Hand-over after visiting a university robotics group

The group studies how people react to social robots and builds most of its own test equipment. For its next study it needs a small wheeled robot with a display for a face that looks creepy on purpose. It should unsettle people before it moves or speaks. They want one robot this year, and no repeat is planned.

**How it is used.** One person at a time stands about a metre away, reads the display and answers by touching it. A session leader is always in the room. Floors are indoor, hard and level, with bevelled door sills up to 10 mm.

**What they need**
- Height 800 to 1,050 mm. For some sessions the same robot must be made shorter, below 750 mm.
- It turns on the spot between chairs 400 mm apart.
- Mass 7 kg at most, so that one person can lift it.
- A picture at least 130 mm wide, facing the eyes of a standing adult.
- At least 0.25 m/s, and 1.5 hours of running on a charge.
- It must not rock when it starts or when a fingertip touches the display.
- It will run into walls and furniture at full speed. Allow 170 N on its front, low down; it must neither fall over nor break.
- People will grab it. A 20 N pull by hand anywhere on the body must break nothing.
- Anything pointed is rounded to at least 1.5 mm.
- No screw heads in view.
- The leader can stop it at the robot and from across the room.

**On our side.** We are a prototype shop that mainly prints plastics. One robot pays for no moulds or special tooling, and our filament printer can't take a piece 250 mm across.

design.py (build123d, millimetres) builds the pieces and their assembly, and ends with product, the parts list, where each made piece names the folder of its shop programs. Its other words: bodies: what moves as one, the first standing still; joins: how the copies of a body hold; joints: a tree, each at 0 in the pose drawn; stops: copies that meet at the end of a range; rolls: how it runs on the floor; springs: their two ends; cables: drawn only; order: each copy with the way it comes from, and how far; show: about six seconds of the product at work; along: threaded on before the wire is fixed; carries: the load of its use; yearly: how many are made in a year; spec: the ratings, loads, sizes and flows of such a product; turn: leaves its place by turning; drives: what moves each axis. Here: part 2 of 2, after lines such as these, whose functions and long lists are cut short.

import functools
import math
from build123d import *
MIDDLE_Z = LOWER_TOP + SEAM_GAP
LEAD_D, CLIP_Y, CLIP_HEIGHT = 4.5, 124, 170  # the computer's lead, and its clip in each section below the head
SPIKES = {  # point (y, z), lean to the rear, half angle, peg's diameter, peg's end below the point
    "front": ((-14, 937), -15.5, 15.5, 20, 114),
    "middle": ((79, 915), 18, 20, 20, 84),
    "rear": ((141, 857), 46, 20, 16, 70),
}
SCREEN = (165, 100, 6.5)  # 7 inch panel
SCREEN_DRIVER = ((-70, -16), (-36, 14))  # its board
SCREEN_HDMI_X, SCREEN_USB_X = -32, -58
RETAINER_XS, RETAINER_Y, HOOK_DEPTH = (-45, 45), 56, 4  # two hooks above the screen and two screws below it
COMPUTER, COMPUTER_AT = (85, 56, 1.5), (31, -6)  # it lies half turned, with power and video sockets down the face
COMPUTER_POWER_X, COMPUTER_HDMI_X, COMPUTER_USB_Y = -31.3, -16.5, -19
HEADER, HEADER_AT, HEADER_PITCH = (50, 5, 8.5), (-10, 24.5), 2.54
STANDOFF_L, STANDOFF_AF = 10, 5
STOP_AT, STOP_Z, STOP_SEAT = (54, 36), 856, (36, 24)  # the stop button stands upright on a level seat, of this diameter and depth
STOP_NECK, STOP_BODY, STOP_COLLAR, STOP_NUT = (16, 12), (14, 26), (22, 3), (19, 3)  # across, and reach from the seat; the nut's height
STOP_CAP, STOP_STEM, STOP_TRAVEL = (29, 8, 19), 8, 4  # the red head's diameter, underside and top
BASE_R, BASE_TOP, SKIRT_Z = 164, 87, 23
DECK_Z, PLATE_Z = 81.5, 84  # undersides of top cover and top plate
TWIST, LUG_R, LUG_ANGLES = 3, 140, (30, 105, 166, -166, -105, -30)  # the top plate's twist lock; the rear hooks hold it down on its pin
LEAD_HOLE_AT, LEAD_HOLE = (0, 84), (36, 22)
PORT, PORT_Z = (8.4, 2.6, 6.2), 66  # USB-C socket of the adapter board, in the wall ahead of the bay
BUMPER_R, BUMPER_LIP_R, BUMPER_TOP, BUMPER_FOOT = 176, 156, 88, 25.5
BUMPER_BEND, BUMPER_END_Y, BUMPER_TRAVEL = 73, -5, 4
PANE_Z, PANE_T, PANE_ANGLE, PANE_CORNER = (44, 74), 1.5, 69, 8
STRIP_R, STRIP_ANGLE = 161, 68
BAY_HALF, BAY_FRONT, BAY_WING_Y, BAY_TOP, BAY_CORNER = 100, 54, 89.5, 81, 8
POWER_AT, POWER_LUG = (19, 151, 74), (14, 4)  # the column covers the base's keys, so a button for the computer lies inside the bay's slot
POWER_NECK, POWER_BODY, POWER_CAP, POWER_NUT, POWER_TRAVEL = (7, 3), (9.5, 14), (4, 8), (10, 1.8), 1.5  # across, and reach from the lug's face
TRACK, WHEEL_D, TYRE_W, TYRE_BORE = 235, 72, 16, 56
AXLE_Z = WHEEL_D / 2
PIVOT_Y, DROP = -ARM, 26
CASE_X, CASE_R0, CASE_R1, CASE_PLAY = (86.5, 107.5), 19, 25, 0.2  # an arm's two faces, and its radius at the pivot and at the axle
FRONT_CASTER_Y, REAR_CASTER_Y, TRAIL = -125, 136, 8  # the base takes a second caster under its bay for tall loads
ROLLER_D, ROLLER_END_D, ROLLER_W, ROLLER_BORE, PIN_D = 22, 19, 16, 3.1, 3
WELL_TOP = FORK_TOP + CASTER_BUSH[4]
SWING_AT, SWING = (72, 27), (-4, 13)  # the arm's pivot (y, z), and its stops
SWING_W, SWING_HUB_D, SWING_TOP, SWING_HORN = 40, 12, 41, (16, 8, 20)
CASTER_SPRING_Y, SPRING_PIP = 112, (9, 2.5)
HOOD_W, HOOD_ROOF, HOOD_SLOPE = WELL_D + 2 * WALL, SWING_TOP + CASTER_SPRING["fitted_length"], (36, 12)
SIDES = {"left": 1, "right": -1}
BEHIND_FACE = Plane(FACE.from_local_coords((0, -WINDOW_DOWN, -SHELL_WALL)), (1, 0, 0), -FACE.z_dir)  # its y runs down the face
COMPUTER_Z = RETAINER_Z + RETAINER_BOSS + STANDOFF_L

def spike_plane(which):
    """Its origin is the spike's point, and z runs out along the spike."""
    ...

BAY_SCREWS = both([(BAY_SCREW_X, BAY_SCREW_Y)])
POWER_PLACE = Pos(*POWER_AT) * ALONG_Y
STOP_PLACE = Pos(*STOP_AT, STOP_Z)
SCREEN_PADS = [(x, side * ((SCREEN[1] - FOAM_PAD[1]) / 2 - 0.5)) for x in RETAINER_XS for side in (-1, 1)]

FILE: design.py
# ================================================================ product
X, Y, Z = Vector(1, 0, 0), Vector(0, 1, 0), Vector(0, 0, 1)
STEEL_BLUE, BLACK, DARK_GREY, WARM_GREY = "#7d98a8 plastic", "#161616 plastic", "#2e2e2b plastic", "#46443e plastic"
BASE = "iRobot Create 3 mobile base, 14.4 V, with wheel motors, encoders and USB-C socket 5 V 3 A"
CASTER = "swivel caster with stem, iRobot's spare for the base's front caster"
PUSH_BUTTON = "miniature panel push button 7 mm, momentary, 1 A 30 V"
STOP_BUTTON = "latching stop push button 16 mm, red mushroom head 29 mm, twist to release, one normally closed contact 3 A 30 V"


def made(name, material, finish):
    return {name: {"folder": name.lower().replace(" ", "_"), "material": material, "finish": finish}}


def printed(finish, *names):
    return {key: value for name in names for key, value in made(name, "PA12", finish).items()}


def standard(size, *names):
    return {name: {"bought": size} for name in names}


def unit(article, *parts):
    """The parts of one bought unit, each as name, material, finish and grams."""
    return {name: {"bought": article, "material": material, "finish": finish, "grams": grams} for name, material, finish, grams in parts}


def tapped(d, pitch, start, end):
    return {"male": False, "d": d, "pitch": pitch, "from": start, "to": end}


def numbers(name, count, first=1):
    return [f"{name}-{k}" for k in range(first, first + count)]


def own(side, name):
    """The copy of a piece that belongs to the left (1) or the right (-1)."""
    return f"{name}-{1 if side > 0 else 2}"


def put(copies, way=None, travel=None):
    return {"put": [copies] if isinstance(copies, str) else copies, **({"from": way, "travel": travel} if way else {})}


def group(name, *steps):
    return {"group": name, "steps": list(steps)}


def hinge(name, on, moves, at, axis, **more):
    return {"name": name, "type": "hinge", "on": on, "moves": moves, "at": at, "axis": axis, **more}


def cable(d, finish, start, points, end):
    """start and end are a point and the way that the cable runs there."""
    spots = [Vector(start[0]), *map(Vector, points), Vector(end[0])]
    ways = [start[1], *[((b - a).normalized() + (c - b).normalized()).normalized() for a, b, c in zip(spots, spots[1:], spots[2:])], end[1]]
    return {"d": d, "finish": finish, "through": [["frame", spot, way] for spot, way in zip(spots, ways)]}


def in_head(*points):
    return [BEHIND_FACE.from_local_coords(point) for point in points]


def button_wire(pole, finish):
    """From the power button up the column, tied to the computer's lead, to the last pair of pins on the computer's header."""
    x = COMPUTER_AT[0] - HEADER_AT[0] - (HEADER[0] - HEADER_PITCH) / 2
    y, top = COMPUTER_AT[1] - HEADER_AT[1] + pole * HEADER_PITCH / 2, COMPUTER_Z + COMPUTER[2] + HEADER[2]
    in_bay = [(15 + pole, 119, 73), (5 + pole, 107, 71), (2 + pole, 97, 73), (3.5 + pole, 91, PLATE_Z), (7 + pole, 93, 110), (7 + pole, 98, 134)]
    in_column = [(7 + pole, CLIP_Y, z + CLIP_HEIGHT + along) for z in (BASE_TOP, MIDDLE_Z) for along in (-25, 25)]
    slack = [(8 + pole, 107, 634), (25 + pole, 54, 644), (45 + pole, 8, 604), (35 + pole, -15, 665)]
    return cable(1.3, finish, ((POWER_PLACE * Pos(2 * pole, 0, -POWER_BODY[1] - 4)).position, -Y), [*in_bay, *in_column, *slack, *in_head((x, y, top + 30))], (*in_head((x, y, top)), -INWARD))


def gear_case(name):
    return f"{name.capitalize()} gear case-1"


BASE_BODIES = {
    **{f"{name} arm": [gear_case(name)] for name in SIDES},
    **{f"{name} wheel": [own(side, "Wheel hub"), own(side, "Tyre ring")] for name, side in SIDES.items()},
    "bumper": ["Bumper-1", "Infrared window-1", "Bumper strip-1", "Docking receiver-1"],
    "front fork": ["Front caster fork-1"],
    "front roller": ["Front caster roller-1"],
}
CASTER_ENDS = (("front", FRONT_CASTER_Y, "frame", "Front caster roller-1"), ("rear", REAR_CASTER_Y, "caster arm", "Caster roller-1"))
COMPUTER_EDGE = COMPUTER_AT[1] + COMPUTER[1] / 2 + 1
INWARD = BEHIND_FACE.z_dir

product = {
    "name": "Creepy social robot",
    "yearly": 1,
    "pieces": {
        # The sections are wider than the filament printer's bed, so they are sintered in nylon
        # The nylon pieces are dyed by hand after sintering; only their finish says so
        **printed(STEEL_BLUE, "Lower shell", "Middle shell", "Head shell"),
        # The spikes are soft, 85 Shore A, and come from the filament printer
        **made("Front spike", "TPU", STEEL_BLUE),
        **made("Middle spike", "TPU", STEEL_BLUE),
        **made("Rear spike", "TPU", STEEL_BLUE),
        **printed(BLACK, "Screen retainer", "Caster arm"),
        **printed(DARK_GREY, "Cargo bay"),
        **made("Foam pad", "foam", "black rubber"),
        **made("Caster spring", "spring steel", "steel"),
        # One base, of about 3 kg with the drawer that is left out; each part's share is an estimate
        **unit(BASE, ("Chassis", "ABS", BLACK, 1750), ("Top cover", "ABS", WARM_GREY, 200), ("Top plate", "ABS", BLACK, 200),
               ("Bumper", "ABS", WARM_GREY, 140), ("Infrared window", "PC", "#0a0808 plastic", 22), ("Bumper strip", "ABS", BLACK, 14), ("Docking receiver", "PC", "#4a4a46 plastic", 4),
               ("Left gear case", "ABS", DARK_GREY, 165), ("Right gear case", "ABS", DARK_GREY, 165), ("Wheel hub", "ABS", DARK_GREY, 44), ("Tyre ring", "rubber", "black rubber", 13),
               ("Front caster fork", "PA6", BLACK, 37), ("Front caster roller", "acetal (POM)", "white plastic", 8)),
        **unit(CASTER, ("Caster fork", "PA6", BLACK, 27), ("Caster stem", "steel", "steel", 10), ("Caster roller", "acetal (POM)", "white plastic", 8)),
        "Power button": {"bought": PUSH_BUTTON, "material": "brass", "finish": "nickel", "grams": 2.5,
                         "threads": [{"male": True, "d": POWER_NECK[0], "pitch": 0.75, "from": [0, 0, POWER_NECK[1]], "to": [0, 0, -POWER_LUG[1]]}]},
        "Power button cap": {"bought": PUSH_BUTTON, "material": "ABS", "finish": "white plastic", "grams": 0.1},
        "Power button nut": {"bought": PUSH_BUTTON, "material": "brass", "finish": "nickel", "grams": 0.7, "threads": [tapped(POWER_NECK[0], 0.75, [0, 0, POWER_NUT[1]], [0, 0, 0])]},
        "Stop button": {"bought": STOP_BUTTON, "material": "PA6", "finish": BLACK, "grams": 12,
                        "threads": [{"male": True, "d": STOP_NECK[0], "pitch": 1, "from": [0, 0, -STOP_NECK[1]], "to": [0, 0, 0]}]},
        "Stop button head": {"bought": STOP_BUTTON, "material": "ABS", "finish": "red plastic", "grams": 6},
        "Stop button nut": {"bought": STOP_BUTTON, "material": "brass", "finish": "nickel", "grams": 2.8, "threads": [tapped(STOP_NECK[0], 1, [0, 0, STOP_NUT[1]], [0, 0, 0])]},
        "Caster bush": {"bought": "flanged sintered bush 8 x 12 x 12, flange 16 x 2", "material": "sintered bronze SINT-A50, oil-soaked", "finish": "bronze", "grams": 6.1},
        "Touch screen": {"bought": "7 inch HDMI touch screen 1024 x 600, 5 V 2.5 W", "material": "glass", "finish": "#1b1b20 plastic", "grams": 240},
        "Computer": {"bought": "Raspberry Pi 4 single-board computer with memory card and heat sink, 5 V 6 W", "material": "FR4", "finish": "green plastic", "grams": 55},
        "Standoff": {"bought": "hexagon standoff M2.5 x 10, female-female, 5 across flats, brass", "material": "brass", "finish": "brass", "grams": 1.5,
                     "threads": [tapped(2.5, 0.45, [0, 0, z], [0, 0, STANDOFF_L / 2]) for z in (0, STANDOFF_L)]},
        **standard("TAPPING 2.9x9.5", "Retainer screw"),
        # The M2.5 screws go in with thread-locker, which the joins leave out
        **standard("ISO7045 M2.5x5", "Standoff screw", "Computer screw"),
        **standard("ISO7045 M3x20", "Foot screw"),
        **standard("ISO7089 M3", "Foot washer"),
        **standard("ISO10511 M3", "Foot nut"),
        **standard("ISO4762 M3x5", "Bay screw"),
        **standard("INSERT M3x5", "Insert"),
        **standard("ISO7089 M8", "Stem washer"),
        **standard("DIN6799 6", "Stem clip"),
        **standard("DIN6799 4", "Arm pin clip"),
        "Arm pin": {"bought": "clevis pin 5 x 55, with a groove for a DIN 6799 clip", "material": "steel", "finish": "zinc steel", "grams": 9},
    },
    "bodies": {
        "frame": ["Chassis-1"],
        **BASE_BODIES,
        "power button": ["Power button cap-1"],
        "stop button": ["Stop button head-1"],
        "caster arm": ["Caster arm-1", "Caster bush-1", "Stem washer-1"],
        "rear fork": ["Caster fork-1", "Caster stem-1", "Stem clip-1"],
        "rear roller": ["Caster roller-1"],
    },
    "joins": [
        ["Caster bush-1", "Caster arm-1", "press"],
        ["Stem clip-1", "Caster stem-1", "snap"],
        ["Arm pin clip-1", "Arm pin-1", "snap"],
        *[[insert, "Cargo bay-1", "press"] for insert in numbers("Insert", len(BAY_SCREWS))],  # knurled, and melted in with a hot tip
        *[[f"{which.capitalize()} spike-1", "Head shell-1", "glue"] for which in SPIKES],
        ["Middle shell-1", "Lower shell-1", "snap"],
        ["Head shell-1", "Middle shell-1", "snap"],
        ["Top plate-1", "Top cover-1", "snap"],  # it lies flat on the cover and is twisted under six hooks until a sprung pin snaps in
        *[[pad, "Screen retainer-1", "glue"] for pad in numbers("Foam pad", len(SCREEN_PADS))],
    ],
    "joints": [
        # The springs of the wheels' arms and of the bumper lie inside the base.
        *[hinge(f"{name} suspension", "frame", f"{name} arm", (side * sum(CASE_X) / 2, PIVOT_Y, AXLE_Z), -X, range=[0, DROP], lifted=True) for name, side in SIDES.items()],
        *[hinge(f"{name} wheel", f"{name} arm", f"{name} wheel", (side * TRACK / 2, 0, AXLE_Z), X) for name, side in SIDES.items()],
        # The bumper floats: hit on one flank, it also turns by less than a degree
        {"name": "bumper", "type": "slide", "on": "frame", "moves": "bumper", "at": (0, -STRIP_R, BUMPER_FOOT), "axis": Y, "range": [0, BUMPER_TRAVEL]},
        {"name": "power button", "type": "slide", "on": "frame", "moves": "power button", "at": POWER_AT, "axis": -Y, "range": [0, POWER_TRAVEL]},
        {"name": "stop button", "type": "slide", "on": "frame", "moves": "stop button", "at": (*STOP_AT, STOP_Z), "axis": -Z, "range": [0, STOP_TRAVEL]},
        hinge("caster suspension", "frame", "caster arm", (0, *SWING_AT), X, range=SWING, lifted=True),
        *[hinge(f"{end} swivel", on, f"{end} fork", (0, y, WELL_TOP), Z) for end, y, on, _ in CASTER_ENDS],
        *[hinge(f"{end} roller", f"{end} fork", f"{end} roller", (0, y + TRAIL, ROLLER_D / 2), X) for end, y, *_ in CASTER_ENDS],
    ],
    "stops": [
        *[{"joint": f"{name} suspension", "at": 0, "between": [gear_case(name), "Chassis-1"]} for name in SIDES],
        *[{"joint": "caster suspension", "at": at, "between": ["Caster arm-1", "Cargo bay-1"]} for at in SWING],
    ],
    "springs": [{"copy": "Caster spring-1", "from": ["caster arm", (0, CASTER_SPRING_Y, SWING_TOP)], "to": ["frame", (0, CASTER_SPRING_Y, HOOD_ROOF)]}],
    # The base's own drives. Their torques aren't published: these are estimates for a motor of size 385 behind about 64 to 1
    # Its controller keeps to 0.9 m/s2 and 0.306 m/s; 0.46 m/s is for a level pen, with the safety limits off.
    "drives": [{"joint": f"{name} wheel", "by": [gear_case(name), own(side, "Wheel hub")], "rated": 0.35, "peak": 0.9, "speed": 732, "brake": False} for name, side in SIDES.items()],
    "rolls": {"along": -Y, "wheels": [*[[f"{name} wheel", own(side, "Tyre ring")] for name, side in SIDES.items()], *[[f"{end} roller", roller] for end, *_, roller in CASTER_ENDS]]},
    # Rails: the base's battery, 14.4 V and 26 Wh, which it charges on its dock; 5 V 3 A from its USB-C socket, of which computer and screen take 1.7 A.
    # Wheel motors, encoders, and the bump, cliff, proximity, drop, floor and docking sensors are wired and driven inside the base.
    # Computer: 5 V and data by the USB-C lead up the column. Screen: HDMI lead, and 5 V and touch by a USB lead.
    # Power button: two wires to the computer's pins 39 and 40 (ground, GPIO 21). Pressed, it has the base halt its drives; held, it shuts both down. The dock starts the base.
    # Stop button: latching, on the head. It breaks the 5 V core of the USB-C lead, so the computer goes dead and its commands cease.
    # There is no brake, fan or independent emergency stop. The robot can also be stopped by radio.
    # The base halts by itself on a bump, cliff or dropped wheel, or when commands cease.
    "cables": [
        button_wire(1, "red plastic"),
        button_wire(-1, "black plastic"),
        # From the lead's 5 V core to the stop button and back
        *[cable(1.6, "red plastic", ((15 + pole, 50, 646.3), Z), [(20 + pole, 52, 690), (50 + 2 * pole, 42, 770)],
                ((STOP_PLACE * Pos(4 * pole, 0, -STOP_BODY[1] - 4)).position, Z)) for pole in (1, -1)],
        cable(LEAD_D, "black rubber", ((0, BAY_FRONT, PORT_Z), Y),
              [(0, 66, 67), (*LEAD_HOLE_AT, PLATE_Z), (0, 98, 134), *[(0, CLIP_Y, z + CLIP_HEIGHT + along) for z in (BASE_TOP, MIDDLE_Z) for along in (-25, 0, 25)],
               (0, 105, 634), (15, 50, 644), (40, -15, 604), (60, -66, 644), *in_head((COMPUTER_AT[0] - COMPUTER_POWER_X, COMPUTER_EDGE + 35, COMPUTER_Z + 6))],
              (*in_head((COMPUTER_AT[0] - COMPUTER_POWER_X, COMPUTER_EDGE, COMPUTER_Z + 3)), -BEHIND_FACE.y_dir)),
        cable(4, "black rubber", (*in_head((COMPUTER_AT[0] - COMPUTER_HDMI_X, COMPUTER_EDGE, COMPUTER_Z + 3)), BEHIND_FACE.y_dir), in_head((44, 50, 26), (8, 72, 24), (-29, 52, 18)),
              (*in_head((SCREEN_HDMI_X, SCREEN_DRIVER[1][1], SCREEN[2] + 7)), -BEHIND_FACE.y_dir)),
        cable(3.5, "black rubber", (*in_head((COMPUTER_AT[0] - COMPUTER[0] / 2 - 2, COMPUTER_AT[1] - COMPUTER_USB_Y, COMPUTER_Z + 13)), -X), in_head((-55, 15, 38), (-80, 38, 38), (-77, 62, 29), (-60, 52, 19), (SCREEN_USB_X, 34, 13)),
              (*in_head((SCREEN_USB_X, SCREEN_DRIVER[1][1], SCREEN[2] + 5.5)), -BEHIND_FACE.y_dir)),
    ],
    "order": [
        group("caster arm", put("Caster arm-1"), put("Caster bush-1", -Z, 20), put(["Caster fork-1", "Caster stem-1", "Caster roller-1"], -Z, 30),
              put("Stem washer-1", Z, 10), put("Stem clip-1", -X, 15), put("Caster spring-1", Z, 10)),
        group("bay", put("Cargo bay-1"), put(numbers("Insert", 2), Z, 15), put("@caster arm", -Z, 55), put("Arm pin-1", X, 58), put("Arm pin clip-1", Z, 15),
              put(["Power button-1", "Power button cap-1"], -Y, 15), put("Power button nut-1", Y, 15)),
        # The top plate is twisted off the base to take the lower shell.
        group("foot", put("Lower shell-1"), put("Top plate-1", -Z, 15), put(numbers("Foot screw", 8), -Z, 25), put(numbers("Foot washer", 8), Z, 15), put(numbers("Foot nut", 8), Z, 15)),
        group("computer", put("Screen retainer-1"), put(numbers("Foam pad", 4), -INWARD, 10), put(numbers("Standoff", 4), INWARD, 15), put(numbers("Standoff screw", 4), -INWARD, 15), put("Computer-1", INWARD, 15), put(numbers("Computer screw", 4), INWARD, 30)),
        group("head", put("Head shell-1"), *[put(f"{which.capitalize()} spike-1", spike_plane(which).z_dir, 60) for which in SPIKES],
              put(["Stop button-1", "Stop button head-1"], Z, 60), put("Stop button nut-1", -Z, 45),
              {"put": ["Touch screen-1"], "path": [INWARD * 50, -Z * 200]}, {"put": ["@computer"], "path": [BEHIND_FACE.y_dir * (HOOK_DEPTH + 1), INWARD * 50, -Z * 200]}, put(numbers("Retainer screw", 2), INWARD, 160)),
        put(["Chassis-1", "Top cover-1", *[copy for body in BASE_BODIES.values() for copy in body]]),
        put("@bay", Y, 125), put(numbers("Bay screw", 2), Z, 25),
        {**put("@foot", Z, 25), "turn": {"at": (0, 0, PLATE_Z), "axis": Z, "angle": -TWIST}},
        put("Middle shell-1", Z, 25),
        put("@head", Z, 25),
    ],
    "carries": [{"on": ["Top plate-1"], "newtons": 57}],  # the base's 9 kg, less the body
    "show": [
        {"move": {"roll": 200}, "seconds": 0.9},
        {"move": {"roll": 400}, "seconds": 0.9},
        {"move": {"bumper": BUMPER_TRAVEL}, "seconds": 0.3},
        {"move": {"roll": 100, "bumper": 0, "front swivel": 180, "rear swivel": -180}, "seconds": 1.3},
        {"move": {"roll": 500, "front swivel": 0, "rear swivel": 0}, "seconds": 1.6},
        *[{"move": {**{f"{name} suspension": drop for name in SIDES}, "caster suspension": hang}, "seconds": 0.5} for drop, hang in ((DROP, SWING[0]), (0, 0))],
    ],
    "spec": {"size": [None, 340, 930], "grams": 6000, "volts": 14.4, "watts": 16, "run_hours": 1.5,
             "loads": [{"on": "Bumper-1", "newtons": 170, "way": Y, "at": (0, -BUMPER_R, PANE_Z[0] - 5)}]},
}
